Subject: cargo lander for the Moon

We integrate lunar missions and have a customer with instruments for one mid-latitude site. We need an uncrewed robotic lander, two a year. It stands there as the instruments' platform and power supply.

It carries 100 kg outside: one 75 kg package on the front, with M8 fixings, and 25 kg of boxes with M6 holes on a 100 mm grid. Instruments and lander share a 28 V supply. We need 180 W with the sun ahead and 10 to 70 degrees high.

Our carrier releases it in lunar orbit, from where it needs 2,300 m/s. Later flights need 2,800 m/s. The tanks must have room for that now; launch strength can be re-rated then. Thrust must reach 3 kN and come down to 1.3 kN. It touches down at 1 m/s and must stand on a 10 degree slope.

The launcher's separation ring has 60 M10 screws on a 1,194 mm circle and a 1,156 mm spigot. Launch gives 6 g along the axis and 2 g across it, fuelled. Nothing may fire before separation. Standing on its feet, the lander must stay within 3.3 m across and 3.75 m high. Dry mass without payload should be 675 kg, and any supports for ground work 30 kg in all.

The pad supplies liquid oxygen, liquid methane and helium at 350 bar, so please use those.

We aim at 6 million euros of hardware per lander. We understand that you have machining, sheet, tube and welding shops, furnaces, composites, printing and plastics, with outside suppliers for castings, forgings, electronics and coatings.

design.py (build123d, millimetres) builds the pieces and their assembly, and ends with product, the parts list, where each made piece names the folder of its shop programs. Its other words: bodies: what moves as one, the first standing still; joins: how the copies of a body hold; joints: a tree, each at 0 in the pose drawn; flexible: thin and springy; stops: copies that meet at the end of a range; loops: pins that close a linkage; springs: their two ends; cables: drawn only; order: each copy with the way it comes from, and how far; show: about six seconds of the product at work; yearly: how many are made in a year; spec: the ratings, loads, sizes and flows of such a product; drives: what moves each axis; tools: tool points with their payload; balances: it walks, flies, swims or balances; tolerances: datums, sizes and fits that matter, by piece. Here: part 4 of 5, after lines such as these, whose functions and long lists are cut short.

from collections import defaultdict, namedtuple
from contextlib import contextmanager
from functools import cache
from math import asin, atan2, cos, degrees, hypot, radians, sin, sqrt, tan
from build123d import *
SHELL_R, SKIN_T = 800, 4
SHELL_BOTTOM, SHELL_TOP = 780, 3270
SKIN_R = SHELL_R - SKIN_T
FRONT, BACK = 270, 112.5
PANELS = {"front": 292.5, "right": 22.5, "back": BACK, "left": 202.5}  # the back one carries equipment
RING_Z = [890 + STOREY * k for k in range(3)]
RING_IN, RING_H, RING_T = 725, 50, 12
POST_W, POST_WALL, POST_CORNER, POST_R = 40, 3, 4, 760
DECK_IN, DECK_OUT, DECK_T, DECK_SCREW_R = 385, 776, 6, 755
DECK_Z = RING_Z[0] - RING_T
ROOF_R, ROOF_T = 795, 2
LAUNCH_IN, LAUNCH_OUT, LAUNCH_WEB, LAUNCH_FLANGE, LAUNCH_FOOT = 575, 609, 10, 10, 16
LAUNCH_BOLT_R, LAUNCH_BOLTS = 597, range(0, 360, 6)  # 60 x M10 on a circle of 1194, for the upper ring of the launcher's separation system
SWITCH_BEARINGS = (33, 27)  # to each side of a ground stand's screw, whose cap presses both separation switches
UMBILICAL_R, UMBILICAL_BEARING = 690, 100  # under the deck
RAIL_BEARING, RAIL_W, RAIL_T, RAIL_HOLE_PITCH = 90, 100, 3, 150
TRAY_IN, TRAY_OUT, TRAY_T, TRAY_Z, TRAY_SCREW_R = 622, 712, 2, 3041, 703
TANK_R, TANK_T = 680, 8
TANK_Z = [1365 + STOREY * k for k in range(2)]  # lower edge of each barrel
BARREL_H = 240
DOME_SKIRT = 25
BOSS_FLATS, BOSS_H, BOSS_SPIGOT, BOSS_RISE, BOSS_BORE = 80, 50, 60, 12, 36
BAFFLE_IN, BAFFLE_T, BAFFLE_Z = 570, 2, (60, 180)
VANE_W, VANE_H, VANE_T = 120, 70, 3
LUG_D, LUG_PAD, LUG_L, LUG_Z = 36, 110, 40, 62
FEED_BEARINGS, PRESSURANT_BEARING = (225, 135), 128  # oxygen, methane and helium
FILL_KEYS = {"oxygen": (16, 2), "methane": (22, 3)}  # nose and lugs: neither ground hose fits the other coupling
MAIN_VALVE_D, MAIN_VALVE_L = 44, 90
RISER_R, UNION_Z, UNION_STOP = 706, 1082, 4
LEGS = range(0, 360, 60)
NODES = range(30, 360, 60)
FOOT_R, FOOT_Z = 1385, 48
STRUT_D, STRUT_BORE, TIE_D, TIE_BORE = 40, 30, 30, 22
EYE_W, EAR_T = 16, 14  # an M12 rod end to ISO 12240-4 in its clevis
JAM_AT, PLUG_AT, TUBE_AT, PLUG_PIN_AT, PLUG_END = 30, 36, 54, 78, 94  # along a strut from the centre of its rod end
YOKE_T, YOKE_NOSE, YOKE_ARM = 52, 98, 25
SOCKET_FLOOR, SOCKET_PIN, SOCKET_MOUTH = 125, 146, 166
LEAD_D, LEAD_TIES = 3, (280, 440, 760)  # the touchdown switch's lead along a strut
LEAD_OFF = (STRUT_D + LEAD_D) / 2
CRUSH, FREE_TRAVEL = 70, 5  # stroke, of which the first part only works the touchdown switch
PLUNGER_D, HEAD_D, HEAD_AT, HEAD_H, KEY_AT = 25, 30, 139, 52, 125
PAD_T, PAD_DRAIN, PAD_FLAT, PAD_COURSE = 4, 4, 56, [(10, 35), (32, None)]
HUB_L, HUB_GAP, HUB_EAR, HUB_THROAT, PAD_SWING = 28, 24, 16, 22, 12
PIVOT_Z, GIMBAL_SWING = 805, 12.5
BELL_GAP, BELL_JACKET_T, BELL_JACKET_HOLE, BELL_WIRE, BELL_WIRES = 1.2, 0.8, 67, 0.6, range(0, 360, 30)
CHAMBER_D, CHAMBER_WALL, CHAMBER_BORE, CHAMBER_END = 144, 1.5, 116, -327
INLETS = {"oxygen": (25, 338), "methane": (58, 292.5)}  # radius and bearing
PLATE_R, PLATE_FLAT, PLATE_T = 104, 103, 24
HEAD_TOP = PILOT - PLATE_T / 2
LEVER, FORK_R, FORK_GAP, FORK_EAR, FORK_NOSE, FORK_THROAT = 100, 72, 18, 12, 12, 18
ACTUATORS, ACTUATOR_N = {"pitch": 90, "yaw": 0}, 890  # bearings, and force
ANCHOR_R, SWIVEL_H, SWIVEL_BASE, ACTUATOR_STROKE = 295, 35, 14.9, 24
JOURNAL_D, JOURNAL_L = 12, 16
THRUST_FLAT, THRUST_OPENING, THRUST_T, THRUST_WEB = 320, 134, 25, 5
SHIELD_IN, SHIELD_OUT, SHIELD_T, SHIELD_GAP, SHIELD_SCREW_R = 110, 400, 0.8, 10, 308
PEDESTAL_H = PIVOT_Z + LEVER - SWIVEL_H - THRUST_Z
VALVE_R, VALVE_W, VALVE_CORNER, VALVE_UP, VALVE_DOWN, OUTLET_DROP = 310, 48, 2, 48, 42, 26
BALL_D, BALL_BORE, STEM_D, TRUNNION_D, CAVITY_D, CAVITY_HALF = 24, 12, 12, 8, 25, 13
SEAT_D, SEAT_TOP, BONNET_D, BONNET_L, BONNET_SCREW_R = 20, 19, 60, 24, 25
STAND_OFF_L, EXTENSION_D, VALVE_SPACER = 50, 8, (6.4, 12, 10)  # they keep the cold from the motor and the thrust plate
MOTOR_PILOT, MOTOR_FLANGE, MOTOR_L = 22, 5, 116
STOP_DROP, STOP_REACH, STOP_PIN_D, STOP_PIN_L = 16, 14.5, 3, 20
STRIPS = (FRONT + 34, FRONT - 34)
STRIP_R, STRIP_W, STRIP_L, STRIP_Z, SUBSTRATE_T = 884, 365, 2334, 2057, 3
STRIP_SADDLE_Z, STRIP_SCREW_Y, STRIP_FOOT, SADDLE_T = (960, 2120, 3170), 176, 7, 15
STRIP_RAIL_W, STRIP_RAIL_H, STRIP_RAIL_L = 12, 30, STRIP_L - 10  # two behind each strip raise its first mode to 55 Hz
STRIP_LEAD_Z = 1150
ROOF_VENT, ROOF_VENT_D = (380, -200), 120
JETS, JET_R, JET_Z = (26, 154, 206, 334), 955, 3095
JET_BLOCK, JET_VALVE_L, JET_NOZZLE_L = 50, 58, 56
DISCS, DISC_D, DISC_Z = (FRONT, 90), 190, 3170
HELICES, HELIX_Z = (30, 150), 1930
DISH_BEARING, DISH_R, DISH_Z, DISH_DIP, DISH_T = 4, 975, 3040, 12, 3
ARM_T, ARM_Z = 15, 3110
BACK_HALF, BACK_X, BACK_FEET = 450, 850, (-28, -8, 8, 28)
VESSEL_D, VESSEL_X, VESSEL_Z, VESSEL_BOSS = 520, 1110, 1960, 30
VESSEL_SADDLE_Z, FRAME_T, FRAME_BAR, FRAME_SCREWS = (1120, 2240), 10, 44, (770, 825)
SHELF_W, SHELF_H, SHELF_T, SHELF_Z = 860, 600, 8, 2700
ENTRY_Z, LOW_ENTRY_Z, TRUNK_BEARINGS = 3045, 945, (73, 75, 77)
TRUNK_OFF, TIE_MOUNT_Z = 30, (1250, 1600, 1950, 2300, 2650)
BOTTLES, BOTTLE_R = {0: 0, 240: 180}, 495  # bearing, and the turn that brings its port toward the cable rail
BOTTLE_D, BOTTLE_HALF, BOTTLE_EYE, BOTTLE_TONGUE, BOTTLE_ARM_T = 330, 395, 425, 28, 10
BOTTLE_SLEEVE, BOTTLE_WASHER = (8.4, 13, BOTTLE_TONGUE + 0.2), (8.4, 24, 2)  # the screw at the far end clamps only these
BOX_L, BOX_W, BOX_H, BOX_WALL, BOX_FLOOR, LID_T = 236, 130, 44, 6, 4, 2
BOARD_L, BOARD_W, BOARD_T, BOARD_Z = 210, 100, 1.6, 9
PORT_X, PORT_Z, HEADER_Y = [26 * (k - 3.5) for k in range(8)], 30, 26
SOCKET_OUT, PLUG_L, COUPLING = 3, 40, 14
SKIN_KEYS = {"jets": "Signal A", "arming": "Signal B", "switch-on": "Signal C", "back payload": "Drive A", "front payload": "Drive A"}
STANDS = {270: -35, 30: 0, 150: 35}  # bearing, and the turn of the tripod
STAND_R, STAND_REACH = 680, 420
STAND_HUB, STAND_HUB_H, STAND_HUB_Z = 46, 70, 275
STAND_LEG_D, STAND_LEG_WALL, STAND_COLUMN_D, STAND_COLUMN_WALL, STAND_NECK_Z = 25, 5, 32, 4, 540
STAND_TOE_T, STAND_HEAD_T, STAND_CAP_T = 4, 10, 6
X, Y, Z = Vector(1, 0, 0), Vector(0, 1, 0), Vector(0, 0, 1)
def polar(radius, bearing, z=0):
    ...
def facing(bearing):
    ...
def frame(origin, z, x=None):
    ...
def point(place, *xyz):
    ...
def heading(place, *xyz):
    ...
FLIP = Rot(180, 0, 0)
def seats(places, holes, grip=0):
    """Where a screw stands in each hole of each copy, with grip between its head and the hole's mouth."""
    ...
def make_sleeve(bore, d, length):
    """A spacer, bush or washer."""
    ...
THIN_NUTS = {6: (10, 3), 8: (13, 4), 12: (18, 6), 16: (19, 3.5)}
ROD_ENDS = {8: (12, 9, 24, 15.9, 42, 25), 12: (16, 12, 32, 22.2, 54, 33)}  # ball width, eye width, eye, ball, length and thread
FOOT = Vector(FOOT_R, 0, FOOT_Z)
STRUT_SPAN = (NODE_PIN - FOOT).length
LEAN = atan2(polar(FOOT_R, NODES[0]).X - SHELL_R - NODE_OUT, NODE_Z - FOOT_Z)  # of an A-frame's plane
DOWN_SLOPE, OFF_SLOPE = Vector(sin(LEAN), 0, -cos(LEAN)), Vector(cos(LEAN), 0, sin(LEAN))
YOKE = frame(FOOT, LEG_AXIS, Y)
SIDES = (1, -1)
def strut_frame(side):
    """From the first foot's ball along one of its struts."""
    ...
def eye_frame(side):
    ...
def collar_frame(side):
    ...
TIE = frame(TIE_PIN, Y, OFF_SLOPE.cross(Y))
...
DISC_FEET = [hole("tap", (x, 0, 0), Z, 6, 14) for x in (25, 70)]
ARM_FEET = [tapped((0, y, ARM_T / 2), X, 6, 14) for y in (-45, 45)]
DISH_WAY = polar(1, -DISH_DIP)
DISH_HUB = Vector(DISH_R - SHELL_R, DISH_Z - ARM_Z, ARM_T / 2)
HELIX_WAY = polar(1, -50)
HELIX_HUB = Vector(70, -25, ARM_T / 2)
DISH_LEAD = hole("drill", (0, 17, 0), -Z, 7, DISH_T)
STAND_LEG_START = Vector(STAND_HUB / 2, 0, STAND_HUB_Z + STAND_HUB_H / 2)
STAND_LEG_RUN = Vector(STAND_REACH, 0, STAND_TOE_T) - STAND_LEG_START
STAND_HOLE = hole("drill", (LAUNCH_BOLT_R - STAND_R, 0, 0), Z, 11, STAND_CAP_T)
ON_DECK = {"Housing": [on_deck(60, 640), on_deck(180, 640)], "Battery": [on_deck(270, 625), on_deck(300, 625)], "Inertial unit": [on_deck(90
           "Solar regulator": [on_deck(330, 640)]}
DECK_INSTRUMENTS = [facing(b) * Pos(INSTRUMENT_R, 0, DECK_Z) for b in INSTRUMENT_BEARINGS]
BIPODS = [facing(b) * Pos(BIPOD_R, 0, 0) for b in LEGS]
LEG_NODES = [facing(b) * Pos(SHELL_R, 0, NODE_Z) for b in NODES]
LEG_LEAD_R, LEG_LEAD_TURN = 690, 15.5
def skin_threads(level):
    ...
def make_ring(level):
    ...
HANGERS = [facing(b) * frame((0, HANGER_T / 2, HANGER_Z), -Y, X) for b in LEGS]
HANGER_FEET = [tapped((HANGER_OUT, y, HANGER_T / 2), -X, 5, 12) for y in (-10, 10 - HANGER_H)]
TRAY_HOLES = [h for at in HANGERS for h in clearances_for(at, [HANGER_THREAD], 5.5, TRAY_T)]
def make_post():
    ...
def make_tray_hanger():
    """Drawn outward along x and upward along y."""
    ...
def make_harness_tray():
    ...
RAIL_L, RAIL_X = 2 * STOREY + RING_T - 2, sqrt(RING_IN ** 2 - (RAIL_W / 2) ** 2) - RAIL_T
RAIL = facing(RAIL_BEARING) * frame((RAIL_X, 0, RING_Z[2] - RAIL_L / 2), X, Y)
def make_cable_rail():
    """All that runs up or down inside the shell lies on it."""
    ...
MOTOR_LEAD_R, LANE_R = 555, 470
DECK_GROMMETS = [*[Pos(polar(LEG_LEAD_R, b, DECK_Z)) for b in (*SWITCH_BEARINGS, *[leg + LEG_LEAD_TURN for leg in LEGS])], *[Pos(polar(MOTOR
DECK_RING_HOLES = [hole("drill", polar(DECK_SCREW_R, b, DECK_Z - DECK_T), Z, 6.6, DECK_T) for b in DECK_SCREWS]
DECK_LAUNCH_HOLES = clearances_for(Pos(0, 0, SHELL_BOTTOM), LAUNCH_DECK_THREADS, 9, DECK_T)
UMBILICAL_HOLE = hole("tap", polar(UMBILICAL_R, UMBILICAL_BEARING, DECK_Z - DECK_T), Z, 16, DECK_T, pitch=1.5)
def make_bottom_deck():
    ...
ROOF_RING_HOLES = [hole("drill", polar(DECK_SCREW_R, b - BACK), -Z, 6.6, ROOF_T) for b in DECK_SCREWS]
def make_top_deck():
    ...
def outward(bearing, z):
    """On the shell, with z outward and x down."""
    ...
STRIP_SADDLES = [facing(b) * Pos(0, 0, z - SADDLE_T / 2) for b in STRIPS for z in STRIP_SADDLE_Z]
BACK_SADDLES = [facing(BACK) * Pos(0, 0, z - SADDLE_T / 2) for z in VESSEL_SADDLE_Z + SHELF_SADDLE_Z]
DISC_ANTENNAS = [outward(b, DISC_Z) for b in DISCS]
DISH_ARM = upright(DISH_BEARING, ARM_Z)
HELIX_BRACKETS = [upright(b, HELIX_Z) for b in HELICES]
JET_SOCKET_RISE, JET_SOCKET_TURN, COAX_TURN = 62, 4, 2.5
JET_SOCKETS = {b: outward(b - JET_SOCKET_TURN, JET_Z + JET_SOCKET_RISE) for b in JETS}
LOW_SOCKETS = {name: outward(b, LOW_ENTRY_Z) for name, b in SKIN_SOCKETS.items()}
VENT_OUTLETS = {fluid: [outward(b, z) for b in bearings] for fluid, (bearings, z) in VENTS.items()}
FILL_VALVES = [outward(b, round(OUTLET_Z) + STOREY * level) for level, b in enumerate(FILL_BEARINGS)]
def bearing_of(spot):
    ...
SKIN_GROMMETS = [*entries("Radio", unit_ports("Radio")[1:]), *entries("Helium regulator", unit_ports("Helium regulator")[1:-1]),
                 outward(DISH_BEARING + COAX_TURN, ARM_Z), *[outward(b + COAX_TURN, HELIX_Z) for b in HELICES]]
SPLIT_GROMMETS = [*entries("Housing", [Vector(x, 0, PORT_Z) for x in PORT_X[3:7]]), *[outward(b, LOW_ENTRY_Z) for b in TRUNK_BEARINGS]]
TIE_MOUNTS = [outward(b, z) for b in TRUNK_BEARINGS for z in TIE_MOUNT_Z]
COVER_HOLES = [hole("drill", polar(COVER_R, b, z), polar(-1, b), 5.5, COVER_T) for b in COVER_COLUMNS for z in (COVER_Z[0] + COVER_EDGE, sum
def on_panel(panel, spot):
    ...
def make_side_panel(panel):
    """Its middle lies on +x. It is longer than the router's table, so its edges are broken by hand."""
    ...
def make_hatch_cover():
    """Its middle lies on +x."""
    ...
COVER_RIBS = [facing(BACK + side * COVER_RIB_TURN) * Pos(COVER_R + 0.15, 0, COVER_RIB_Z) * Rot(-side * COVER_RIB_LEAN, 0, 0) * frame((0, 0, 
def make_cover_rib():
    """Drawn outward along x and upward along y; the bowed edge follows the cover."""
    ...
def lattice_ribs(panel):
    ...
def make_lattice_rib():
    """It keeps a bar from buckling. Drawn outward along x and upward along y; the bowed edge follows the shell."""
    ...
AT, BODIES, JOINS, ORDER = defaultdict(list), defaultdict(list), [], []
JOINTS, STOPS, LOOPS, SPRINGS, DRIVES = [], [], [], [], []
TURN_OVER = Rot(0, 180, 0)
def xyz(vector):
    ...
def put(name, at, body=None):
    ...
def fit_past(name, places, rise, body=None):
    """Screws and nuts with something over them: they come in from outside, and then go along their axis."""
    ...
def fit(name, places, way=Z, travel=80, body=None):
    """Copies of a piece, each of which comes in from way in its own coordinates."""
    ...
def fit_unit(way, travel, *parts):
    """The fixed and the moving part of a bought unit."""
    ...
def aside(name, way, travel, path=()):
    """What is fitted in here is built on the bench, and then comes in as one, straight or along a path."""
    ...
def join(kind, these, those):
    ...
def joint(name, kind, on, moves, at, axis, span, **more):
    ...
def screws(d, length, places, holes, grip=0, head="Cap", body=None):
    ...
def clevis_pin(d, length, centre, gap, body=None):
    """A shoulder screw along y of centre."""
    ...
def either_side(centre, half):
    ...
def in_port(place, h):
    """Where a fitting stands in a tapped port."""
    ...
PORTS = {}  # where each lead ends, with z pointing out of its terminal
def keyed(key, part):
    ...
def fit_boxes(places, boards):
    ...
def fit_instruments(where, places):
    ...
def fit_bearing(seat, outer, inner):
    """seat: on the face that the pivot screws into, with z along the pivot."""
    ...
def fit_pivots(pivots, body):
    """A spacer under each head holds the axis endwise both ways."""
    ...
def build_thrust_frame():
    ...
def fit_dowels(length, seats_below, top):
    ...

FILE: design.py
def build_valve(fluid, at):
    stem, ball_body = at * STEM, f"{fluid} ball"
    fit("Valve spacer", [at * Pos(h.at - Z * VALVE_SPACER[2]) for h in VALVE_FEET])
    with aside(f"{fluid} valve", Z, 200):
        join("press", fit("Valve body", at), fit("Trunnion bush", stem * Pos(0, 0, -CAVITY_HALF - TRUNNION_BUSH[2]), travel=50))
        fit("Valve ball", stem, body=ball_body)
        fit("Bonnet seal", stem * Pos(0, 0, VALVE_HALF - BONNET_SEAL[2]))
        fit("Thrust washer", stem * Pos(0, 0, CAVITY_HALF - THRUST_WASHER[2]))
        fit("Stem seal", stem * Pos(0, 0, CAVITY_HALF))
        fit("Valve bonnet", stem)
        stand_off = fit("Motor stand-off", stem)
        with aside(f"{fluid} stem extension", heading(stem, Z), 70):
            extension = fit("Stem extension", stem, body=ball_body)
            pin = fit("Spring pin 3x20", stem * frame(polar(STOP_REACH - STOP_PIN_L / 2, STOP_SHUT, STOP_Z), polar(1, STOP_SHUT), Z), travel=30, body=ball_body)
            join("press", pin, extension)
        motor = stem * Pos(0, 0, MOTOR_AT)
        by = fit_unit(heading(stem, Z), 40, ("Throttle motor", motor), ("Throttle motor shaft", motor, ball_body))
        screws(4, 90, [stem], BONNET_HOLES, STAND_OFF_L + MOTOR_FLANGE)
        fit("Valve seat", at)
        fit("Seat seal", at * Pos(0, 0, SEAT_STEP))
        fit("Seat washer", at * Pos(0, 0, SEAT_TOP))
        fit("Seat spring", at * Pos(0, 0, SEAT_TOP + SEAT_WASHER[2]))
        fit("Seat retainer", at)
        inlet = fit("Tube fitting", at * Pos(0, 0, VALVE_UP))
        outlet = in_port(at, VALVE_OUTLET[1])
        fit("Hose end", outlet)
    screws(6, 45, [at], VALVE_FEET, THRUST_T + VALVE_SPACER[2])
    joint(f"{fluid} throttle", "hinge", "body", ball_body, stem, Z, [0, 90])
    STOPS.extend({"joint": f"{fluid} throttle", "at": end, "between": pin + stand_off} for end in (0, 90))
    # The gearing holds the ball where it stands; when the power fails, the main valve shuts the line.
    DRIVES.append({"joint": f"{fluid} throttle", "by": by, "rated": 3, "peak": 3.4, "speed": 360})
    PORTS[fluid] = {"motor": motor * Pos(0, 0, MOTOR_L), "outlet": outlet * Pos(0, 0, HOSE_END_L)}
    return inlet


PIVOT = Pos(0, 0, PIVOT_Z)


def build_engine():
    def part(name, at=PIVOT, way=Z, travel=80):
        return fit(name, at, way, travel, "engine")

    yaw_pivots = [in_port(PIVOT, h) for h in PLATE_PIVOTS]
    pitch_pivots = [in_port(PIVOT, h) for h in GIMBAL_PIVOTS]
    for at, pivot in zip(PILLOWS, pitch_pivots):
        with aside(f"pillow block {len(AT['Pillow block']) + 1}", Z, 200):
            join("press", fit("Pillow block", at), fit_bearing(pivot, None, "gimbal ring"))
    screws(6, 25, PILLOWS, PILLOW_HOLES)
    with aside("engine", -Z, 300):
        part("Engine plate")
        posts = [PIVOT * facing(b) for b in ACTUATORS.values()]
        part("Fork post", posts)
        screws(6, 25, posts, FORK_FEET[:2], PLATE_T - FORK_SUNK, body="engine")
        screws(6, 35, posts, FORK_FEET[2:], PLATE_T, body="engine")
        with aside("thrust chamber", -Z, 80):
            with aside("brazed chamber", -Z, 80):
                liner = part("Chamber liner")
                shells = part("Throat shell", [PIVOT, PIVOT * facing(180)], Y)
                sleeve = part("Liner sleeve", PIVOT * Pos(0, 0, SLEEVE_END), travel=220)
                injector, manifold = part("Injector"), part("Coolant manifold", way=-Z)
                jacket, head = part("Chamber", PIVOT * Pos(0, 0, LINER_FLANGE_Z), travel=320), part("Injector head")
                join("braze", liner, shells + sleeve + injector + manifold)
                join("braze", sleeve, shells + injector)
                join("braze", jacket, manifold + head)
                join("braze", injector, head)
            join("weld", manifold, part("Nozzle jacket", PIVOT * Pos(0, 0, CHAMBER_END - BELL_JACKET_T) * FLIP))
            with aside("inner bell", -Z, 400):
                bell = PIVOT * Pos(0, 0, LINER_END) * FLIP
                nozzle = part("Nozzle", bell)
                join("weld", nozzle, part("Bell wire", [bell * facing(b) for b in BELL_WIRES], X))
            join("weld", manifold, nozzle)
        screws(6, 30, [PIVOT], PLATE_BOLTS, body="engine")
        for (fluid, (r, bearing)), valve_bearing in zip(INLETS.items(), FEED_BEARINGS):
            elbow = PIVOT * Pos(polar(r, bearing, HEAD_TOP)) * facing(valve_bearing + 90)  # it points the same way as the valve's outlet
            part("Hose elbow", elbow, travel=150)
            PORTS[fluid]["inlet"] = elbow * frame((ELBOW_REACH, 0, ELBOW_H), X)
        transducers = [PIVOT * Pos(h.at) for h in HEAD_TAPS]
        part("Engine transducer", transducers, travel=150)
        PORTS["engine transducers"] = [at * Pos(0, 0, TRANSDUCER_H) for at in transducers]
        part("Igniter", PIVOT * Pos(0, 0, HEAD_TOP), travel=180)
        ring = fit("Gimbal ring", PIVOT, travel=150, body="gimbal ring")
        for pivot in yaw_pivots:
            join("press", ring, fit_bearing(pivot, "gimbal ring", "engine"))
        fit_pivots(yaw_pivots, "engine")
    fit_pivots(pitch_pivots, "gimbal ring")
    joint("pitch", "hinge", "body", "gimbal ring", PIVOT, X, [-GIMBAL_SWING, GIMBAL_SWING])
    joint("yaw", "hinge", "gimbal ring", "engine", PIVOT, Y, [-GIMBAL_SWING, GIMBAL_SWING])


def build_actuator(axis, bearing, pedestal):
    fork, case, rod = (f"{axis} {name}" for name in ("fork", "case", "rod"))
    anchor, eye = (facing(bearing) * Pos(r, 0, PIVOT_Z + LEVER) for r in (ANCHOR_R, FORK_R))
    line, top = eye * frame((0, 0, 0), X, -Z), pedestal * Pos(0, 0, PEDESTAL_H)
    fit("Actuator pedestal", pedestal, travel=200)
    screws(6, 25, [pedestal], PEDESTAL_HOLES)
    with aside(fork, Z, 100):
        join("press", fit("Swivel fork", anchor, body=fork), fit("Swivel bush", top, -Z, body=fork))
    fit("Swivel washer", top * Pos(0, 0, JOURNAL_L), travel=50)
    screws(5, 10, [pedestal], [PEDESTAL_THREAD], SWIVEL_WASHER[2])
    with aside(f"{axis} actuator", Z, 100):
        by = fit_unit(Z, 0, ("Actuator case", line, case), ("Actuator rod", line, rod))
        with aside(f"{axis} rod end", heading(line, -Z), 40):
            fit_unit(Z, 0, ("Rod end M8", line * TURN_OVER, rod), ("Rod end ball M8", eye, "engine"))
            fit("Thin nut M8", line * Pos(0, 0, ROD_AT - THIN_NUTS[8][1]), body=rod)
    for at in either_side(eye, ROD_ENDS[8][0] / 2):
        fit("Fork spacer", at, heading(at.inverse(), Z), body="engine")
    clevis_pin(8, 30, eye, FORK_GAP, "engine")
    clevis_pin(8, 30, anchor, FORK_GAP, fork)
    joint(f"{axis} swivel", "hinge", "body", fork, anchor, Z, [-8, 8])
    joint(f"{axis} tilt", "hinge", fork, case, anchor, Y, [-8, 8])
    joint(f"{axis} stroke", "slide", case, rod, line, Z, [-ACTUATOR_STROKE, ACTUATOR_STROKE])
    LOOPS.append({"between": [rod, "engine"], "type": "ball", "at": xyz(eye.position), "axis": xyz(heading(eye, Y))})
    DRIVES.append({"joint": axis, "by": by, "rated": ACTUATOR_N * LEVER / 1000, "peak": 1.15 * ACTUATOR_N * LEVER / 1000, "speed": 20, "brake": True})
    PORTS[axis] = line * frame((0, ACTUATOR_PORT_OUT, ACTUATOR_PORT), Y)


def build_frame():
    with aside("frame", Z, 400):
        rings = fit("Base ring", Pos(0, 0, RING_Z[0]))
        for name, floor, ceiling in zip(("Waist ring", "Top ring"), RING_Z, RING_Z[1:]):
            posts = fit("Post", [facing(b) * Pos(POST_R, 0, floor) for b in LEGS])
            rings += fit(name, Pos(0, 0, ceiling))
            join("weld", posts, rings[-2:])
        join("weld", fit("Cable rail", RAIL, -Z), rings)
    screws(6, 16, [Pos()], DECK_RING_HOLES)
    fit_dowels(30, DOWEL_SEATS[2:], RING_Z[0])


def build_tank(level, fluid, pipe, socket, turn=0):
    z, bearing = TANK_Z[level], FEED_BEARINGS[level]
    bottom, top = Pos(0, 0, z - DOME_H) * facing(bearing + turn), Pos(0, 0, z + BARREL_H + DOME_H) * facing(PRESSURANT_BEARING + 120) * FLIP
    outlet, vent = ([end * Pos(0, 0, -TANK_T) * frame(h.at, -h.along, up) for h in BOSS_PORTS] for end, up in ((bottom, -Z if turn else Z), (top, Z)))
    bipods = [Pos(0, 0, RING_Z[level]) * at for at in BIPODS]
    for at in bipods:
        with aside(f"bipod {len(AT['Tank bipod']) + 1}", Z, 0, [Z * 300, heading(at, -X) * 300, Z * 2400]):
            join("weld", fit("Tank bipod", at * BLADE), fit("Bipod toe", [at * toe for toe in TOES], -Z))
    length = (50, 25)[level]
    fit_past(f"Cap screw M10x{length}", seats(bipods, BIPOD_FEET), length + 5)
    with aside(f"{fluid} tank", Z, 2400):
        dome = fit("Tank dome", bottom)
        boss = fit("Tank boss", bottom * Pos(0, 0, -TANK_T), -Z)
        cross = bottom * Pos(0, 0, BOSS_RISE - TANK_T + VANE_H / 2)
        vanes = [fit("Vortex vane", cross * facing(angle) * frame((0, side * VANE_T / 2, 0), Y * -side, X), Y * side, 100)[0] for angle, side in ((0, 1), (90, -1))]
        join("weld", boss, dome + vanes)
        barrel = fit("Tank barrel", Pos(0, 0, z))
        for rise in BAFFLE_Z:
            join("weld", barrel, fit("Slosh baffle", Pos(0, 0, z + rise), travel=BARREL_H))
        lid = fit("Tank dome", top, -Z)
        join("weld", lid, fit("Tank boss", top * Pos(0, 0, -TANK_T), -Z))
        join("weld", barrel, dome + lid + fit("Tank lug", [facing(b) * frame((TANK_R, 0, z + LUG_Z), X, Y) for b in LEGS]))
        for shell, end in ((dome, bottom), (lid, top)):
            join("glue", shell, fit("Dome insulation", end * Pos(0, 0, -TANK_T), -Z, 400))
        join("glue", barrel, fit("Barrel insulation", [facing(b) * Pos(0, 0, z - DOME_SKIRT) for b in LEGS], X))
        for name, at in zip(("Main valve", "Tube nipple", "Pressure transducer", "Relief valve", "Check valve", "Vent valve"), outlet + vent):
            fit(name, at, travel=30)
        union_nut = fit("Tube fitting", outlet[0] * Pos(0, 0, MAIN_VALVE_L))
        join("crimp", fit(pipe, facing(bearing), polar(1, turn), 30), union_nut + socket)
    fit("Tank screw", seats([at * BLADE for at in bipods], [BIPOD_EYE], -LUG_PIN_L), travel=120)
    PORTS[fluid] |= {"main valve": outlet[0] * frame(MAIN_VALVE_LEAD, Y), "fill": outlet[1] * Pos(0, 0, NIPPLE_L), "transducer": outlet[2] * Pos(0, 0, PORT_PART_L),
                     "relief": vent[0] * Pos(0, 0, RELIEF_L), "pressurant": vent[1] * Pos(0, 0, PORT_PART_L), "vent": vent[2] * Pos(0, 0, VENT_VALVE_L), "vent valve": vent[2] * frame(VENT_VALVE_LEAD, Y)}


def build_bottles():
    fit("Bottle arm", BOTTLE_ARMS, -X, 80)
    screws(8, 20, BOTTLE_ARMS, BOTTLE_ARM_FEET, RING_T)
    bottles = [facing(b) * Pos(BOTTLE_R, 0, BOTTLE_ARM_Z + BOTTLE_TONGUE / 2) * facing(turn) for b, turn in BOTTLES.items()]
    fit("Helium bottle", bottles, travel=1400)
    sleeves = [at * Pos(BOTTLE_SLOT.at - Z * BOTTLE_TONGUE) for at in bottles]
    fit("Bottle sleeve", sleeves)
    fit("Bottle washer", [at * Pos(0, 0, BOTTLE_SLEEVE[2]) for at in sleeves] + seats(bottles, [BOTTLE_HOLE]))
    screws(8, 40, bottles, [BOTTLE_HOLE], BOTTLE_WASHER[2])
    screws(8, 40, bottles, [BOTTLE_SLOT], BOTTLE_SLEEVE[2] - BOTTLE_TONGUE + BOTTLE_WASHER[2])
    PORTS["bottles"] = [at * frame(BOTTLE_PORT, -Z) for at in bottles]


def build_tray():
    ORDER.extend({"put": [put("Tray hanger", at)], "path": [xyz(heading(at, -X) * 30), xyz(Z * 400)]} for at in HANGERS)
    fit("Cap screw M5x12", seats(HANGERS, HANGER_FEET, POST_WALL), travel=POST_W + 20)
    fit("Harness tray", Pos(), travel=300)
    screws(5, 12, [Pos()], TRAY_HOLES, head="Button")


def fit_bulkhead(name, places, wall=SKIN_T + 0.04):
    """Screwed into the skin from outside, and locked from inside."""
    fit(name, places, travel=40)
    fit("Bulkhead nut", [at * FLIP * Pos(0, 0, wall) for at in places], travel=30)


def build_jets(bearing):
    stalk, block = outward(bearing, JET_Z), facing(bearing) * Pos(JET_R, 0, JET_Z)
    valves = [block * frame(way * JET_HALF, way, X - way * way.X) for way in JET_WAYS]
    with aside(f"jets at {bearing}", heading(stalk, Z), 100):
        stem = fit("Jet stalk", stalk)
        join("press", stem, fit("Spring pin 3x10", stalk * Pos(STALK_PIN_HOLE.at), travel=20))
        join("weld", stem, fit("Jet block", block, X))
        fit("Jet valve", valves)
        fit("Jet nozzle", [at * Pos(0, 0, JET_VALVE_L) for at in valves])
    screws(6, 16, [stalk], STALK_FEET, SKIN_T)
    fit("Tube nipple", stalk * FLIP)
    socket = JET_SOCKETS[bearing]
    fit_bulkhead(keyed(SKIN_KEYS["jets"], "socket"), [socket])
    fit(keyed(SKIN_KEYS["jets"], "plug"), socket * Pos(0, 0, SOCKET_OUT), travel=30)
    PORTS["jets", bearing] = {"block": block, "gas": stalk * FLIP * Pos(0, 0, NIPPLE_L), "inside": socket * FLIP * Pos(0, 0, SOCKET_STUD),
                              "outside": socket * Pos(0, 0, SOCKET_OUT + PLUG_L), "valves": [at * frame(JET_LEAD, -X) for at in valves]}


def on_bracket(bracket, hub, way):
    """z along way, y toward rising bearings."""
    return bracket * frame(hub, way, way.cross(Z))


DISH = on_bracket(DISH_ARM, DISH_HUB + DISH_WAY * DISH_T, DISH_WAY)
HELIX_ANTENNAS = [on_bracket(at, HELIX_HUB, HELIX_WAY) for at in HELIX_BRACKETS]

def build_side(panel):
    def here(places):
        return [at for at in places if on_panel(panel, point(at, 1, 0, 0))]

    with aside(f"{panel} side", polar(1, PANELS[panel]), 300):
        join("weld", fit(f"{panel.capitalize()} panel", facing(PANELS[panel])), fit("Lattice rib", lattice_ribs(panel), -X))
        if panel == "back":
            with aside("cover", polar(1, BACK), 80):
                join("weld", fit("Hatch cover", facing(BACK)), fit("Cover rib", COVER_RIBS, X))
        screws(5, 6, here([facing(BACK)]), COVER_HOLES, head="Button")
        for name, places, feet, way in (("Strip saddle", STRIP_SADDLES, STRIP_SADDLE_FEET, X), ("Back saddle", BACK_SADDLES, BACK_SADDLE_FEET, X), ("Disc antenna", DISC_ANTENNAS, DISC_FEET, Z),
                                        ("Helix bracket", HELIX_BRACKETS, ARM_FEET, X), ("Dish arm", [DISH_ARM], ARM_FEET, X)):
            fit(name, here(places), way, 200)
            screws(6, 16, here(places), feet, SKIN_T)
        for bearing in JETS:
            if on_panel(panel, polar(1, bearing)):
                build_jets(bearing)
        for fluid, at in zip(FILL_KEYS, FILL_VALVES):
            fit_bulkhead(f"{fluid.capitalize()} fill valve", here([at]))
        fit_bulkhead("Vent outlet", here(VENT_OUTLETS["oxygen"] + VENT_OUTLETS["methane"]))
        for name, at in LOW_SOCKETS.items():
            fit_bulkhead(keyed(SKIN_KEYS[name], "socket"), here([at]))
        fit("Arming plug", here([LOW_SOCKETS["arming"] * Pos(0, 0, SOCKET_OUT)]), travel=30)
        fit("Switch-on plug", here([LOW_SOCKETS["switch-on"] * Pos(0, 0, SOCKET_OUT)]), travel=30)
        fit("Socket cap", here([at * Pos(0, 0, SOCKET_OUT) for name, at in LOW_SOCKETS.items() if name not in ("arming", "switch-on")]), travel=30)
        fit("Skin grommet", here(SKIN_GROMMETS), travel=20)
        fit("Split grommet", here(SPLIT_GROMMETS), travel=20)
        fit("Harness mount", here(TIE_MOUNTS), travel=20)
        fit("Helix antenna", here(HELIX_ANTENNAS))
        fit("Dish", here([DISH]))
        fit("Dish feed", here([DISH]))


def build_roof():
    with aside("roof", Z, 100):
        fit("Top deck", ROOF)
        ribs = []
        for name, kind in (("Panel rib", "side"), ("Middle rib", "middle")):
            ribs += fit(name, [ROOF * at for at in RIBS[kind]], Y)
            screws(5, 12, [ROOF * at for at in RIBS[kind]], RIB_FEET[kind], ROOF_T, "Button")
        join("glue", fit("Roof substrate", TOP_PANEL), ribs + fit("Roof cells", TOP_PANEL * Pos(0, 0, SUBSTRATE_T)))
    screws(6, 12, [ROOF], ROOF_RING_HOLES, head="Button")


def fit_tube_end(name, into, at, d):
    """at: the centre of the eye, with z into the tube and y along the pin hole."""
    join("glue", into, fit(name, at, -Z))
    join("press", fit(f"Spring pin 4x{d}", at * frame((0, 0, PLUG_PIN_AT), Y), travel=d + 10), into)


LEG_WAY = Vector(tan(LEAN) / cos(radians(NODES[0])), 0, -1).normalized()  # it lies in the planes of both A-frames


def build_leg(number, bearing):
    leg, plunger, pad = facing(bearing), f"plunger {number}", f"pad {number}"
    yoke, ball, sole = leg * YOKE, leg * Pos(FOOT), leg * Pos(FOOT_R, 0, PAD_T)
    with aside(f"leg {number}", heading(leg, LEG_WAY), 100):
        housing = fit("Foot yoke", yoke)
        rod = fit("Plunger", yoke, travel=160, body=plunger)
        fit("Set screw M6x20", yoke * frame((0, KEYWAY_FLOOR + 20.5, KEY_AT), Y), travel=30)
        fit("Thin nut M6", yoke * frame((0, YOKE_T / 2, KEY_AT), Y), travel=20)
        core = fit("Crush core", yoke * Pos(0, 0, CORE_AT))
        fit("Foot spring", yoke * Pos(0, 0, CORE_TOP))
        cartridge = fit("Crush cartridge", yoke, travel=130)
        switch = in_port(yoke, SENSOR_HOLE)
        fit("Touchdown switch", switch, travel=20)
        fit("Thin nut M12", yoke * Pos(0, 0, JAM_AT), -Z, body=plunger)
        fit_unit(heading(yoke, -Z), 40, ("Foot rod end", yoke * facing(90) * TURN_OVER, plunger), ("Foot rod end ball", ball, pad))
        with aside(pad, -Z, 60):
            fit("Pad hub", sole, body=pad)
            fit("Footpad", sole, -Z, body=pad)
            screws(4, 12, [sole], PAD_HOLES, head="Sunk", body=pad)
        for at in either_side(ball, EYE_W / 2):
            fit("Pad spacer", at, heading(at.inverse() * leg, X), 30, pad)
        clevis_pin(12, 40, ball, HUB_GAP, pad)
        for side in SIDES:
            line = leg * strut_frame(side)
            strut = fit("Leg strut", line * Pos(0, 0, SOCKET_FLOOR))
            join("glue", strut, housing)
            join("press", fit("Spring pin 4x50", line * frame((0, 0, SOCKET_PIN), Y), travel=60), housing)
            collar = leg * collar_frame(side)
            sleeve = fit("Tie collar", collar, heading(collar.inverse() * line, Z), 600)
            join("glue", strut, sleeve)
            join("press", fit("Spring pin 4x50", line * frame((0, 0, COLLAR_AT), -Y), travel=65), sleeve)
            fit_tube_end("Strut plug", strut, line * Pos(0, 0, STRUT_SPAN) * TURN_OVER, STRUT_D)
            fit("Thin nut M12", leg * eye_frame(side) * TURN_OVER * Pos(0, 0, JAM_AT), -Z)
            fit("Strut rod end", leg * eye_frame(side))
    for side in SIDES:
        clevis_pin(12, 30, leg * eye_frame(side), EYE_W)
    ties = [put("Cable tie", leg * strut_frame(1) * Pos(0, 0, z)) for z in LEAD_TIES]
    ORDER.append({"put": ties, "in_place": "tied"})
    join("tie", ties, [f"Leg strut-{2 * number - 1}"])
    name = f"crush {number}"
    joint(name, "slide", "body", plunger, yoke, Z, [0, CRUSH])
    STOPS.extend({"joint": name, "at": end, "between": rod + other} for end, other in ((0, housing), (CRUSH, cartridge)))
    # The core is no spring: it shortens at a steady 2 kN and stays crushed, so that it serves for one landing
    SPRINGS.append({"copy": core[0], "from": ["body", xyz(point(yoke, 0, 0, CORE_TOP))], "to": [plunger, xyz(point(yoke, 0, 0, CORE_AT))]})
    joint(pad, "ball", plunger, pad, ball, Z, {way: [-PAD_SWING, PAD_SWING] for way in ("tilt", "lean", "turn")}, slack=True, after={name: CRUSH})
    PORTS["touchdown", bearing] = switch * Pos(0, 0, TOUCHDOWN_L)


def build_tie(bearing):
    ends = [facing(bearing) * TIE, facing(bearing) * TIE * Pos(0, 0, TIE_SPAN) * TURN_OVER]
    with aside(f"tie at {bearing}", heading(facing(bearing), DOWN_SLOPE), 100):
        tie = fit("Leg tie", ends[0] * Pos(0, 0, TUBE_AT))
        for end in ends:
            fit_tube_end("Tie end", tie, end, TIE_D)
    for end in ends:
        clevis_pin(12, 30, end, EYE_W)


def build_back():
    back = facing(BACK)
    vessel = back * frame((VESSEL_X, 0, VESSEL_Z), Y, X)
    with aside("helium vessel", heading(back, X), 300):
        fit("Vessel frame", back * frame((0, -BACK_HALF, 0), -Y, X))
        fit("Helium vessel", vessel)
        with aside("braced frame", heading(back, Y), 900):
            join("weld", fit("Vessel frame", back * frame((0, BACK_HALF + FRAME_T, 0), -Y, X)), fit("Vessel brace", back, -Y))
        screws(16, 30, [vessel], VESSEL_THREADS, FRAME_T)
    screws(8, 25, BACK_SADDLES[:2], BACK_SADDLE_ENDS, FRAME_T)
    screws(6, 20, [back], BRACE_SCREWS)
    PORTS["vessel"] = vessel * frame(VESSEL_PORT, -X)
    with aside("shelf", heading(back, X), 300):
        shelf = fit("Equipment shelf", SHELF)
        cheeks = [SHELF * at for at in CHEEKS]
        fit("Pod cheek", cheeks, Y)
        screws(5, 16, cheeks, CHEEK_FEET, SHELF_T)
        with aside("navigation pod", heading(SHELF * POD_FACE, Z), 100):
            fit("Pod face", SHELF * POD_FACE)
            fit_instruments("pod", [SHELF * POD_FACE * at for at in POD_INSTRUMENTS])
        screws(5, 16, [SHELF * POD_FACE], POD_FACE_SCREWS)
        fit_boxes({name: [SHELF * at for at in places] for name, places in ON_SHELF.items()}, ["Flight board"])
        fill, gauge = (in_port(SHELF * ON_SHELF["Helium regulator"][0], h) for h in REGULATOR_PORTS)
        fit("Helium fill valve", fill)
        fit("Helium transducer", gauge)
        PORTS["helium transducer"] = gauge * Pos(0, 0, PORT_PART_L)
    screws(6, 16, [SHELF], SHELF_SCREW_HOLES)
    return shelf[0]


SUBSTRATES = [facing(b) * frame((STRIP_R, 0, STRIP_Z), X, Y) for b in STRIPS]


def build_stand(bearing, turn):
    at = facing(bearing) * Pos(STAND_R, 0, 0)
    with aside(f"stand at {bearing}", -Z, 800):
        hub = fit("Stand hub", at * facing(turn + 30) * Pos(0, 0, STAND_HUB_Z))
        for way in (0, 120, 240):
            spoke = at * facing(turn + way)
            leg = fit("Stand leg", spoke * frame(STAND_LEG_START, STAND_LEG_RUN, STAND_LEG_RUN.cross(Y)))
            join("weld", leg, hub + fit("Stand toe", spoke * Pos(STAND_REACH, 0, 0), -Z))
        column = fit("Stand column", at * Pos(0, 0, STAND_HUB_Z + STAND_HUB_H))
        head = fit("Stand head", at * frame((0, STAND_HEAD_T / 2, STAND_NECK_Z), -Y, X), Y)
        cap = at * Pos(0, 0, SHELL_BOTTOM - STAND_CAP_T)
        join("weld", column, hub + head)
        join("weld", head, fit("Stand cap", cap))
    screws(10, 20, [cap], [STAND_HOLE])


GUSSET_COPIES = build_thrust_frame()
INLET_FITTINGS = [build_valve(fluid, at) for fluid, at in zip(INLETS, VALVES)]
build_engine()
for (axis, bearing), pedestal in zip(ACTUATORS.items(), PEDESTALS):
    build_actuator(axis, bearing, pedestal)
SEPARATIONS = [Pos(polar(LAUNCH_BOLT_R, b, SHELL_BOTTOM)) for b in SWITCH_BEARINGS]
fit("Separation switch", SEPARATIONS, -Z)
fit_past("Switch nut", [at * Pos(0, 0, LAUNCH_FOOT) for at in SEPARATIONS], SWITCH_L)
fit("Bottom deck", Pos(), travel=200)
screws(8, 16, [Pos()], DECK_LAUNCH_HOLES)
fit_dowels(20, DOWEL_SEATS[:2], DECK_Z)
UMBILICAL = in_port(Pos(), UMBILICAL_HOLE)
fit_bulkhead("Umbilical socket", [UMBILICAL], DECK_T)
fit("Deck grommet", DECK_GROMMETS, travel=20)
fit_boxes(ON_DECK, ["Power board", "Engine board"])
fit_instruments("deck", DECK_INSTRUMENTS)
METHANE_PIPE = fit("Methane pipe", facing(FEED_BEARINGS[1]), travel=200)
UNION = fit("Pipe union", Pos(polar(RISER_R, FEED_BEARINGS[1], UNION_Z)))
join("crimp", METHANE_PIPE, INLET_FITTINGS[1] + UNION)
build_frame()
build_tank(0, "oxygen", "Oxygen pipe", INLET_FITTINGS[0], turn=90)
build_bottles()
build_tank(1, "methane", "Downcomer", UNION)
build_tray()
for panel in PANELS:
    build_side(panel)
fit("Button screw M6x16", [at for level, z in enumerate(RING_Z) for at in seats([Pos(0, 0, z)], skin_threads(level), SKIN_T)], travel=26)
fit("Leg node", LEG_NODES, X)
screws(8, 25, LEG_NODES, NODE_SCREW_HOLES)
build_roof()
SHIELD_Z = THRUST_BOTTOM - SHIELD_GAP
fit("Shield spacer", [Pos(h.at - Z * SHIELD_GAP) for h in SHIELD_THREADS], -Z)
fit("Heat shield", [facing(b) * Pos(0, 0, SHIELD_Z - SHIELD_T) for b in (0, 180)], Y, 900)
screws(5, 20, [Pos()], SHIELD_THREADS, SHIELD_GAP + SHIELD_T, "Button")
for number, bearing in enumerate(LEGS, 1):
    build_leg(number, bearing)
for bearing in NODES:
    build_tie(bearing)
for bearing, turn in STANDS.items():
    build_stand(bearing, turn)
PAYLOAD_SHELF = build_back()
for number, at in enumerate(SUBSTRATES, 1):
    with aside(f"strip {number}", heading(at, Z), 100):
        rails = [at * Pos(side * STRIP_SCREW_Y, 0, -STRIP_RAIL_H / 2) * Rot(-90, 0, 0) for side in SIDES]
        join("glue", fit("Strip substrate", at), fit("Strip rail", rails, Y) + fit("Strip cells", at * Pos(0, 0, SUBSTRATE_T)))
screws(5, 45, SUBSTRATES, STRIP_SCREW_HOLES, head="Button")


# ---------------------------------------------------------------- harnesses, hoses and gas lines

CABLES = []
WHITE, BLACK, STEEL = "white plastic", "black plastic", "stainless steel"
LANES = {"low": (LANE_R, DECK_Z + 4.5), "high": (690, TRAY_Z + 4.5)}  # radius and height of the first cable of the rings on the deck and on the tray
LANE_PITCH, LANE_COUNT, OVER_DECK, OVER_TRAY = 9, 8, 1010, TRAY_Z + 50
LAID = dict.fromkeys(LANES, 0)
TRUNK_R = SHELL_R + TRUNK_OFF


def cable(d, finish, corners, ends=("body", "body"), reach=50):
    """A run along straight lines with round corners; ends: what carries its first and its last point."""
    legs = [b - a for a, b in zip(corners, corners[1:])]
    room = [leg.length * (0.9 if k in (0, len(legs) - 1) else 0.48) for k, leg in enumerate(legs)]
    through = [[ends[0], xyz(corners[0]), xyz(legs[0].normalized())]]
    for k, corner in enumerate(corners[1:-1]):
        back = min(reach, room[k], room[k + 1])
        through += [["body", xyz(corner + leg.normalized() * side * back), xyz(leg.normalized())] for leg, side in ((legs[k], -1), (legs[k + 1], 1))]
    CABLES.append({"d": d, "finish": finish, "through": [*through, [ends[1], xyz(corners[-1]), xyz(legs[-1].normalized())]]})


def hose(outlet, inlet):
    """A braided metal hose DN 12 in one level half circle, of radius 160 or more; the gimbal's full swing leaves it 130."""
    way, chord = heading(outlet, Z), inlet.position - outlet.position
    crown = outlet.position + chord / 2 + way * hypot(chord.X, chord.Y) / 2
    CABLES.append({"d": 16, "finish": STEEL, "through": [["body", xyz(outlet.position), xyz(way)], ["body", xyz(crown), xyz(chord.normalized())], ["engine", xyz(inlet.position), xyz(-way)]]})


def out_of(port, length=15, *more):
    return [port.position, point(port, 0, 0, length), *more]


def around(level, start, end):
    """Joins two runs, each given from its terminal on, by an arc in a ring of cables."""
    radius, z = LANES[level]
    radius, z = radius - LANE_PITCH * (LAID[level] % LANE_COUNT), z + LANE_PITCH * (LAID[level] // LANE_COUNT)
    LAID[level] += 1
    first = bearing_of(start[-1])
    sweep_by = (bearing_of(end[-1]) - first + 180) % 360 - 180
    count = max(1, round(abs(sweep_by) / 12))
    return [*start, *[polar(radius, first + sweep_by * k / count, z) for k in range(count + 1)], *end[::-1]]


def on_rail(place, d, *heights):
    """In one of the cable rail's places, counted from its middle."""
    return [point(facing(RAIL_BEARING), RAIL_X - d / 2 - 0.2, LANE_PITCH * place, z) for z in heights]


def down_rail(place, d, z):
    low = on_rail(place, d, z, OVER_DECK)
    return [*low, polar(540, bearing_of(low[-1]), OVER_DECK)]


def along_waist(bearing, z):
    """From a bearing to the cable rail, laced to the inside of the waist ring."""
    way = 1 if bearing < RAIL_BEARING else -1
    sweep_by = RAIL_BEARING - 7 * way - bearing
    count = round(abs(sweep_by) / 8)
    return [polar(RING_IN - 5, bearing + sweep_by * k / count, z) for k in range(count + 1)]


def inside(socket, length=250):
    return out_of(socket * FLIP * Pos(0, 0, SOCKET_STUD), length)


def on_shelf(*spots):
    return [point(SHELF, *spot) for spot in spots]


def into_shell(port):
    """From a box on the shelf up, and in through the grommet over it."""
    x, y, z = (SHELF.inverse() * port).position
    return [port.position, *on_shelf((x, ENTRY_Z - SHELF_Z, z)), polar(SKIN_R - 50, bearing_of(port.position), ENTRY_Z)]


def trunk(port, k):
    """From the flight box down the outside of the back panel, and in over the deck."""
    x, y, z = (SHELF.inverse() * port).position
    top, bearing = y + 40 + 14 * (2 - k), TRUNK_BEARINGS[k]
    return [port.position, *on_shelf((x, top, z), (-BACK_HALF - 30, top, z)), polar(TRUNK_R, bearing, SHELF_Z + top), polar(TRUNK_R, bearing, LOW_ENTRY_Z), polar(560, bearing, LOW_ENTRY_Z)]


def through_deck(bearing):
    return [polar(LEG_LEAD_R, bearing, DECK_Z + 54), polar(540, bearing, DECK_Z + 40)]


def from_switch(k):
    """From a separation switch up through the deck."""
    bearing = SWITCH_BEARINGS[k]
    return out_of(SEPARATIONS[k] * Pos(0, 0, SWITCH_L), 24, polar(LEG_LEAD_R, bearing, SHELL_BOTTOM + SWITCH_L + 24), *through_deck(bearing))


def lay_power():
    power, engine, flight, battery, solar = (PORTS[name] for name in ("Power board", "Engine board", "Flight board", "Battery", "Solar regulator"))
    cable(8, WHITE, around("low", out_of(battery[1]), out_of(battery[2])))
    cable(8, WHITE, around("low", out_of(battery[3]), out_of(power[0])))
    for at, window_bearing, port in zip(SUBSTRATES, (315, 245), solar):
        cells = at * frame(STRIP_LEAD.at, -Z)
        run = out_of(cells, 46, polar(SHELL_R + 22, window_bearing, STRIP_LEAD_Z), *[polar(r, window_bearing, z) for r, z in ((745, STRIP_LEAD_Z), (745, OVER_DECK), (520, OVER_DECK))])
        cable(4, BLACK, around("low", run, out_of(port, 40)))
    roof = out_of(TOP_PANEL * frame(TOP_LEAD.at, -Z), 55, point(ROOF, *ROOF_VENT, 55), point(ROOF, *ROOF_VENT, -70), *down_rail(-2, 4, RING_Z[2] - 70))
    cable(4, WHITE, around("low", roof, out_of(solar[2], 40)))
    cable(7, WHITE, around("low", out_of(solar[3], 40), out_of(power[1])))
    cable(4, WHITE, around("low", from_switch(0), out_of(power[3])), reach=25)
    for name, port in (("arming", power[4]), ("switch-on", power[4]), ("back payload", power[5]), ("front payload", power[5])):
        cable(4, WHITE, around("low", inside(LOW_SOCKETS[name], 270), out_of(port)))
    for name in ("back payload", "front payload"):
        cable(3, WHITE, around("low", inside(LOW_SOCKETS[name], 270), out_of(engine[1])))
    for d, port in ((5, power[2]), (3, engine[1])):
        cable(d, WHITE, around("low", [point(UMBILICAL, 0, 0, -UMBILICAL_STUD), *through_deck(UMBILICAL_BEARING)], out_of(port)))
    cable(7, WHITE, around("low", trunk(flight[0], 0), out_of(power[6])), reach=TRUNK_OFF - 3)
    cable(8, WHITE, around("low", out_of(power[7]), out_of(engine[0])))
    cable(7, WHITE, around("low", trunk(flight[1], 1), out_of(engine[1])), reach=TRUNK_OFF - 3)


def lay_engine():
    engine, junction = PORTS["Engine board"], PORTS["Sensor junction"]
    for axis, port in (("yaw", engine[2]), ("pitch", engine[3])):
        cable(6, WHITE, around("low", out_of(PORTS[axis], 90), out_of(port)), (f"{axis} case", "body"), 70)
    for fluid, port, bearing in (("oxygen", engine[6], FEED_BEARINGS[0]), ("methane", engine[4], FEED_BEARINGS[1])):
        motor, shut_off = PORTS[fluid]["motor"], PORTS[fluid]["main valve"]
        lead = [motor.position, *[polar(MOTOR_LEAD_R, bearing, z) for z in (VALVE_Z, DECK_Z + 45)]]
        cable(6, WHITE, around("low", lead, out_of(port)), reach=20)
        onward = down_rail(1, 4, shut_off.position.Z) if fluid == "methane" else [polar(LANE_R - 90, bearing_of(shut_off.position) + 15, shut_off.position.Z)]
        cable(4, WHITE, around("low", out_of(shut_off, 30, *onward), out_of(port)))
        hose(PORTS[fluid]["outlet"], PORTS[fluid]["inlet"])
    slack_loop = [polar(150, 150, 920), polar(290, 165, 915)]
    cable(5, WHITE, around("low", out_of(PIVOT * Pos(0, 0, HEAD_TOP + IGNITER_H), 40, *slack_loop), out_of(engine[5])), ("engine", "body"))
    for k, port in enumerate(PORTS["engine transducers"], 1):
        cable(3, WHITE, around("low", out_of(port, 35, *[spot - Z * 5 * k for spot in slack_loop]), out_of(engine[7])), ("engine", "body"))
    cable(7, WHITE, around("low", out_of(junction[0], 80), out_of(engine[7])))
    for bearing, port in zip(LEGS, junction[1:7]):
        strut = facing(bearing) * strut_frame(1)
        climb = [point(strut, x, -off, z) for x, off, z in ((0, 54, 175), (0, LEAD_OFF, 240), (0, LEAD_OFF, COLLAR_AT - 70), (0, 30, COLLAR_AT - 35), (0, 30, COLLAR_AT + 35),
                                                            (0, LEAD_OFF, COLLAR_AT + 70), (0, LEAD_OFF, 820), (-21, 21, 860), (-30, 0, 900))]
        run = out_of(PORTS["touchdown", bearing], 22, *climb, polar(LEG_LEAD_R, bearing + LEG_LEAD_TURN, SHELL_BOTTOM - 20), *through_deck(bearing + LEG_LEAD_TURN))
        cable(LEAD_D, BLACK, around("low", run, out_of(port, 60)))
    cable(4, WHITE, around("low", out_of(PORTS["oxygen"]["transducer"], 260), out_of(junction[7], 60)))
    for fluid, name, place, port in (("methane", "transducer", 0, junction[8]), ("oxygen", "vent valve", 2, junction[9]), ("methane", "vent valve", -1, junction[10])):
        end = PORTS[fluid][name]
        cable(4, WHITE, around("low", out_of(end, 40, *down_rail(place, 4, end.position.Z)), out_of(port, 60)))


def lay_navigation():
    flight, radio, inertial, tracker = (PORTS[name] for name in ("Flight board", "Radio", "Inertial unit", "Star tracker"))
    cable(7, WHITE, around("low", trunk(flight[2], 2), out_of(inertial[0], 40)), reach=TRUNK_OFF - 3)
    for at in PORTS["deck"]:
        top = point(at, 0, 0, 30)
        cable(5, WHITE, around("low", out_of(at, 30, polar(540, bearing_of(top), top.Z)), out_of(inertial[1], 40)))
    cable(5, WHITE, [flight[7].position, *on_shelf((PORT_X[7] - 250, 262, PORT_Z), (-50, 262, 25)), radio[0].position])
    for side, port, onward, pod in zip((-1, 1), tracker[::3], tracker[1:3], PORTS["pod"][::-1]):
        loom = on_shelf((PORT_X[7] - 250, 252, PORT_Z), (-104, 252, 20), (-104, -20, 20), (side * 200, -20, PORT_Z))
        cable(5, WHITE, [flight[7].position, *loom, port.position])
        cable(4, WHITE, out_of(pod, 22, *on_shelf((side * 70, POD_V, 75), (side * 125, POD_V, 75), (side * 125, -70, 45), (side * 180, -70, PORT_Z)), onward.position))
    aerials = [out_of(DISH * frame(DISH_LEAD.at, -Z), 50, *[polar(r, DISH_BEARING + COAX_TURN, ARM_Z) for r in (SHELL_R + 50, SKIN_R - 50)])]
    aerials += [out_of(at * FLIP, 45, polar(SKIN_R - 50, bearing + 8, DISC_Z)) for at, bearing in zip(DISC_ANTENNAS, DISCS)]
    for at, bearing, place in zip(HELIX_ANTENNAS, HELICES, (-4, 4)):
        entry = [polar(r, bearing + COAX_TURN, HELIX_Z) for r in (SHELL_R + 30, RING_IN - 7)]
        aerials.append(out_of(at * Pos(0, 14, 0) * FLIP, 28, *entry, *along_waist(bearing + COAX_TURN, RING_Z[1] - 30), *on_rail(place, 4, RING_Z[1] - 30, OVER_TRAY)))
    for aerial, port in zip(aerials, radio[1:]):
        cable(4, BLACK, around("high", aerial, into_shell(port)))


def lay_gas():
    flight, regulator = PORTS["Flight board"], PORTS["Helium regulator"]
    for bearing, port, gas in zip(JETS, flight[3:7], regulator[1:]):
        jets = PORTS["jets", bearing]
        cable(7, WHITE, around("high", out_of(jets["inside"], 60), into_shell(port)))
        cable(8, STEEL, around("high", out_of(jets["gas"], 40), into_shell(gas)))
        for valve, way, detour in zip(jets["valves"], JET_WAYS, ([(-70, 0, 45)], [], [], [(-70, -45, 0)])):
            cable(3, BLACK, out_of(jets["outside"], 18, *[point(jets["block"], *spot) for spot in detour], *out_of(valve, 28)[::-1]))
    ends = [(SHELF.inverse() * port).position for port in (flight[1], regulator[0])]
    cable(4, WHITE, [flight[1].position, *on_shelf((ends[0].X, 262, ends[0].Z), *[(end.X, 262, 66) for end in ends], (ends[1].X, 262, ends[1].Z)), regulator[0].position])
    lower, upper = (PORTS[fluid]["pressurant"] for fluid in INLETS)
    cable(8, STEEL, around("high", [lower.position, *along_waist(PRESSURANT_BEARING, lower.position.Z), *on_rail(3, 8, lower.position.Z, OVER_TRAY)], into_shell(regulator[5])))
    cable(8, STEEL, around("high", out_of(upper, 420), into_shell(regulator[6])))
    z = RING_Z[1] - 75
    first, second = (out_of(port, port.position.Z - z, *along_waist(bearing_of(port.position) % 360 + turn, z + rise)) for port, turn, rise in zip(PORTS["bottles"], (5, -5), (0, 30)))
    cable(6, STEEL, around("high", [*first, *on_rail(-3, 6, z, OVER_TRAY)], into_shell(regulator[7])))
    tee = on_rail(-3, 6, z + 70)[0]
    cable(6, STEEL, [*second, polar(RISER_R - 6, RAIL_BEARING + 3, z + 30), tee - polar(22, RAIL_BEARING), tee])
    x, y, _ = (SHELF.inverse() * regulator[8]).position
    off, low = VESSEL_LINE_X - BACK_X - SHELF_T, VESSEL_Z - SHELF_Z
    drop = on_shelf((x, y + 32, 22), (VESSEL_LINE_Y, y + 32, off), (VESSEL_LINE_Y, low + 150, off), (VESSEL_PORT.Z, low + 60, off), (VESSEL_PORT.Z, low, off))
    cable(6, STEEL, [regulator[8].position, *drop, PORTS["vessel"].position])
    gauge = PORTS["helium transducer"]
    x, y, z = (SHELF.inverse() * gauge).position
    cable(4, WHITE, out_of(gauge, 25, *on_shelf((x, 30, z + 25), (x, -5, 14), (-96, -5, 14), (-96, 246, 14), (PORT_X[7] - 250, 246, PORT_Z)), flight[7].position))

def lay_vents():
    """From each relief and vent valve round the tank's boss, and overboard."""
    sweeps = {"oxygen": ((230, (225, 195)), (200, (40, 80, 120, 150))), "methane": ((280, (280, 320, 0, 35)), (200, (35,)))}
    for fluid, outlets in VENT_OUTLETS.items():
        for name, outlet, (r, bearings) in zip(("relief", "vent"), outlets, sweeps[fluid]):
            port = PORTS[fluid][name]
            cable(12, STEEL, out_of(port, 60, *[polar(r, b, port.position.Z + 30) for b in bearings], *out_of(outlet * FLIP * Pos(0, 0, FILL_STUD), 380)[::-1]))


def lay_fill_lines():
    for fluid, valve, bearings in zip(INLETS, FILL_VALVES, ((), (300, 345, 30))):
        tank = PORTS[fluid]["fill"]
        cable(8, STEEL, out_of(tank, 150, *[polar(280, b, tank.position.Z) for b in bearings], *out_of(valve * FLIP * Pos(0, 0, FILL_STUD), 380)[::-1]))


def lay_second_switch():
    """Its lead ends in another plug than the first one's."""
    cable(4, WHITE, around("low", from_switch(1), out_of(PORTS["Power board"][4])), reach=25)


def lay_pigtails():
    """From each socket of a housing to its header on the board."""
    for at in AT["Housing"]:
        for x in PORT_X:
            cable(3, WHITE, [point(at, x, y, z) for y, z in ((BOX_W / 2 - SOCKET_STUD, PORT_Z), (HEADER_Y, PORT_Z), (HEADER_Y, BOARD_Z + BOARD_T))], reach=12)


for lay in (lay_power, lay_engine, lay_navigation, lay_gas, lay_vents, lay_fill_lines, lay_second_switch, lay_pigtails):
    lay()


if __name__ == "__main__":
    assembly = Compound(children=[
        *[at * make_side_panel("front") for at in AT["Front panel"]],  # Front panel
        *[at * make_side_panel("right") for at in AT["Right panel"]],  # Right panel
        *[at * make_side_panel("back") for at in AT["Back panel"]],  # Back panel
        *[at * make_side_panel("left") for at in AT["Left panel"]],  # Left panel
        *[at * make_lattice_rib() for at in AT["Lattice rib"]],  # Lattice rib
        *[at * make_hatch_cover() for at in AT["Hatch cover"]],  # Hatch cover
        *[at * make_cover_rib() for at in AT["Cover rib"]],  # Cover rib
        *[at * make_ring(0) for at in AT["Base ring"]],  # Base ring
        *[at * make_ring(1) for at in AT["Waist ring"]],  # Waist ring
        *[at * make_ring(2) for at in AT["Top ring"]],  # Top ring
        *[at * make_post() for at in AT["Post"]],  # Post
        *[at * make_cable_rail() for at in AT["Cable rail"]],  # Cable rail
        *[at * make_tray_hanger() for at in AT["Tray hanger"]],  # Tray hanger
        *[at * make_harness_tray() for at in AT["Harness tray"]],  # Harness tray
        *[at * make_bottom_deck() for at in AT["Bottom deck"]],  # Bottom deck
        *[at * make_top_deck() for at in AT["Top deck"]],  # Top deck
        *[at * make_launch_ring() for at in AT["Launch ring"]],  # Launch ring
        *[at * make_gusset() for at in AT["Gusset"]],  # Gusset
        *[at * make_thrust_plate() for at in AT["Thrust plate"]],  # Thrust plate
        *[at * make_thrust_strut() for at in AT["Thrust strut"]],  # Thrust strut
        *[at * make_heat_shield() for at in AT["Heat shield"]],  # Heat shield
        *[at * make_tank_dome() for at in AT["Tank dome"]],  # Tank dome
        *[at * make_tank_barrel() for at in AT["Tank barrel"]],  # Tank barrel
        *[at * make_dome_insulation() for at in AT["Dome insulation"]],  # Dome insulation
        *[at * make_barrel_insulation() for at in AT["Barrel insulation"]],  # Barrel insulation
        *[at * make_slosh_baffle() for at in AT["Slosh baffle"]],  # Slosh baffle
        *[at * make_vortex_vane() for at in AT["Vortex vane"]],  # Vortex vane
        *[at * make_tank_boss() for at in AT["Tank boss"]],  # Tank boss
        *[at * make_tank_lug() for at in AT["Tank lug"]],  # Tank lug
        *[at * make_tank_bipod() for at in AT["Tank bipod"]],  # Tank bipod
        *[at * make_bipod_toe() for at in AT["Bipod toe"]],  # Bipod toe
        *[at * make_pipe("oxygen") for at in AT["Oxygen pipe"]],  # Oxygen pipe
        *[at * make_pipe("methane") for at in AT["Methane pipe"]],  # Methane pipe
        *[at * make_pipe("downcomer") for at in AT["Downcomer"]],  # Downcomer
        *[at * make_chamber() for at in AT["Chamber"]],  # Chamber
        *[at * make_chamber_liner() for at in AT["Chamber liner"]],  # Chamber liner
        *[at * make_coolant_manifold() for at in AT["Coolant manifold"]],  # Coolant manifold
        *[at * make_liner_sleeve() for at in AT["Liner sleeve"]],  # Liner sleeve
        *[at * make_throat_shell() for at in AT["Throat shell"]],  # Throat shell
        *[at * make_injector() for at in AT["Injector"]],  # Injector
        *[at * make_injector_head() for at in AT["Injector head"]],  # Injector head
        *[at * make_valve_body() for at in AT["Valve body"]],  # Valve body
        *[at * make_valve_ball() for at in AT["Valve ball"]],  # Valve ball
        *[at * make_valve_bonnet() for at in AT["Valve bonnet"]],  # Valve bonnet
        *[at * make_motor_stand_off() for at in AT["Motor stand-off"]],  # Motor stand-off
        *[at * make_stem_extension() for at in AT["Stem extension"]],  # Stem extension
        *[at * make_nozzle() for at in AT["Nozzle"]],  # Nozzle
        *[at * make_nozzle_jacket() for at in AT["Nozzle jacket"]],  # Nozzle jacket
        *[at * make_bell_wire() for at in AT["Bell wire"]],  # Bell wire
        *[at * make_valve_seat() for at in AT["Valve seat"]],  # Valve seat
        *[at * make_sleeve(*SEAT_WASHER) for at in AT["Seat washer"]],  # Seat washer
        *[at * make_seat_retainer() for at in AT["Seat retainer"]],  # Seat retainer
        *[at * make_engine_plate() for at in AT["Engine plate"]],  # Engine plate
        *[at * make_fork_post() for at in AT["Fork post"]],  # Fork post
        *[at * make_gimbal_ring() for at in AT["Gimbal ring"]],  # Gimbal ring
        *[at * make_pillow_block() for at in AT["Pillow block"]],  # Pillow block
        *[at * make_swivel_fork() for at in AT["Swivel fork"]],  # Swivel fork
        *[at * make_actuator_pedestal() for at in AT["Actuator pedestal"]],  # Actuator pedestal
        *[at * make_sleeve(*PIVOT_SPACER) for at in AT["Pivot spacer"]],  # Pivot spacer
        *[at * make_sleeve(*FORK_SPACER) for at in AT["Fork spacer"]],  # Fork spacer
        *[at * make_sleeve(*PAD_SPACER) for at in AT["Pad spacer"]],  # Pad spacer
        *[at * make_leg_node() for at in AT["Leg node"]],  # Leg node
        *[at * make_leg_strut() for at in AT["Leg strut"]],  # Leg strut
        *[at * make_leg_tie() for at in AT["Leg tie"]],  # Leg tie
        *[at * make_strut_plug() for at in AT["Strut plug"]],  # Strut plug
        *[at * make_tie_end() for at in AT["Tie end"]],  # Tie end
        *[at * make_tie_collar() for at in AT["Tie collar"]],  # Tie collar
        *[at * make_foot_yoke() for at in AT["Foot yoke"]],  # Foot yoke
        *[at * make_plunger() for at in AT["Plunger"]],  # Plunger
        *[at * make_crush_cartridge() for at in AT["Crush cartridge"]],  # Crush cartridge
        *[at * make_footpad() for at in AT["Footpad"]],  # Footpad
        *[at * make_pad_hub() for at in AT["Pad hub"]],  # Pad hub
        *[at * make_housing() for at in AT["Housing"]],  # Housing
        *[at * make_housing_lid() for at in AT["Housing lid"]],  # Housing lid
        *[at * make_board() for at in AT["Power board"]],  # Power board
        *[at * make_board() for at in AT["Engine board"]],  # Engine board
        *[at * make_board() for at in AT["Flight board"]],  # Flight board
        *[at * make_back_saddle() for at in AT["Back saddle"]],  # Back saddle
        *[at * make_vessel_frame() for at in AT["Vessel frame"]],  # Vessel frame
        *[at * make_vessel_brace() for at in AT["Vessel brace"]],  # Vessel brace
        *[at * make_bottle_arm() for at in AT["Bottle arm"]],  # Bottle arm
        *[at * make_sleeve(*BOTTLE_SLEEVE) for at in AT["Bottle sleeve"]],  # Bottle sleeve
        *[at * make_equipment_shelf() for at in AT["Equipment shelf"]],  # Equipment shelf
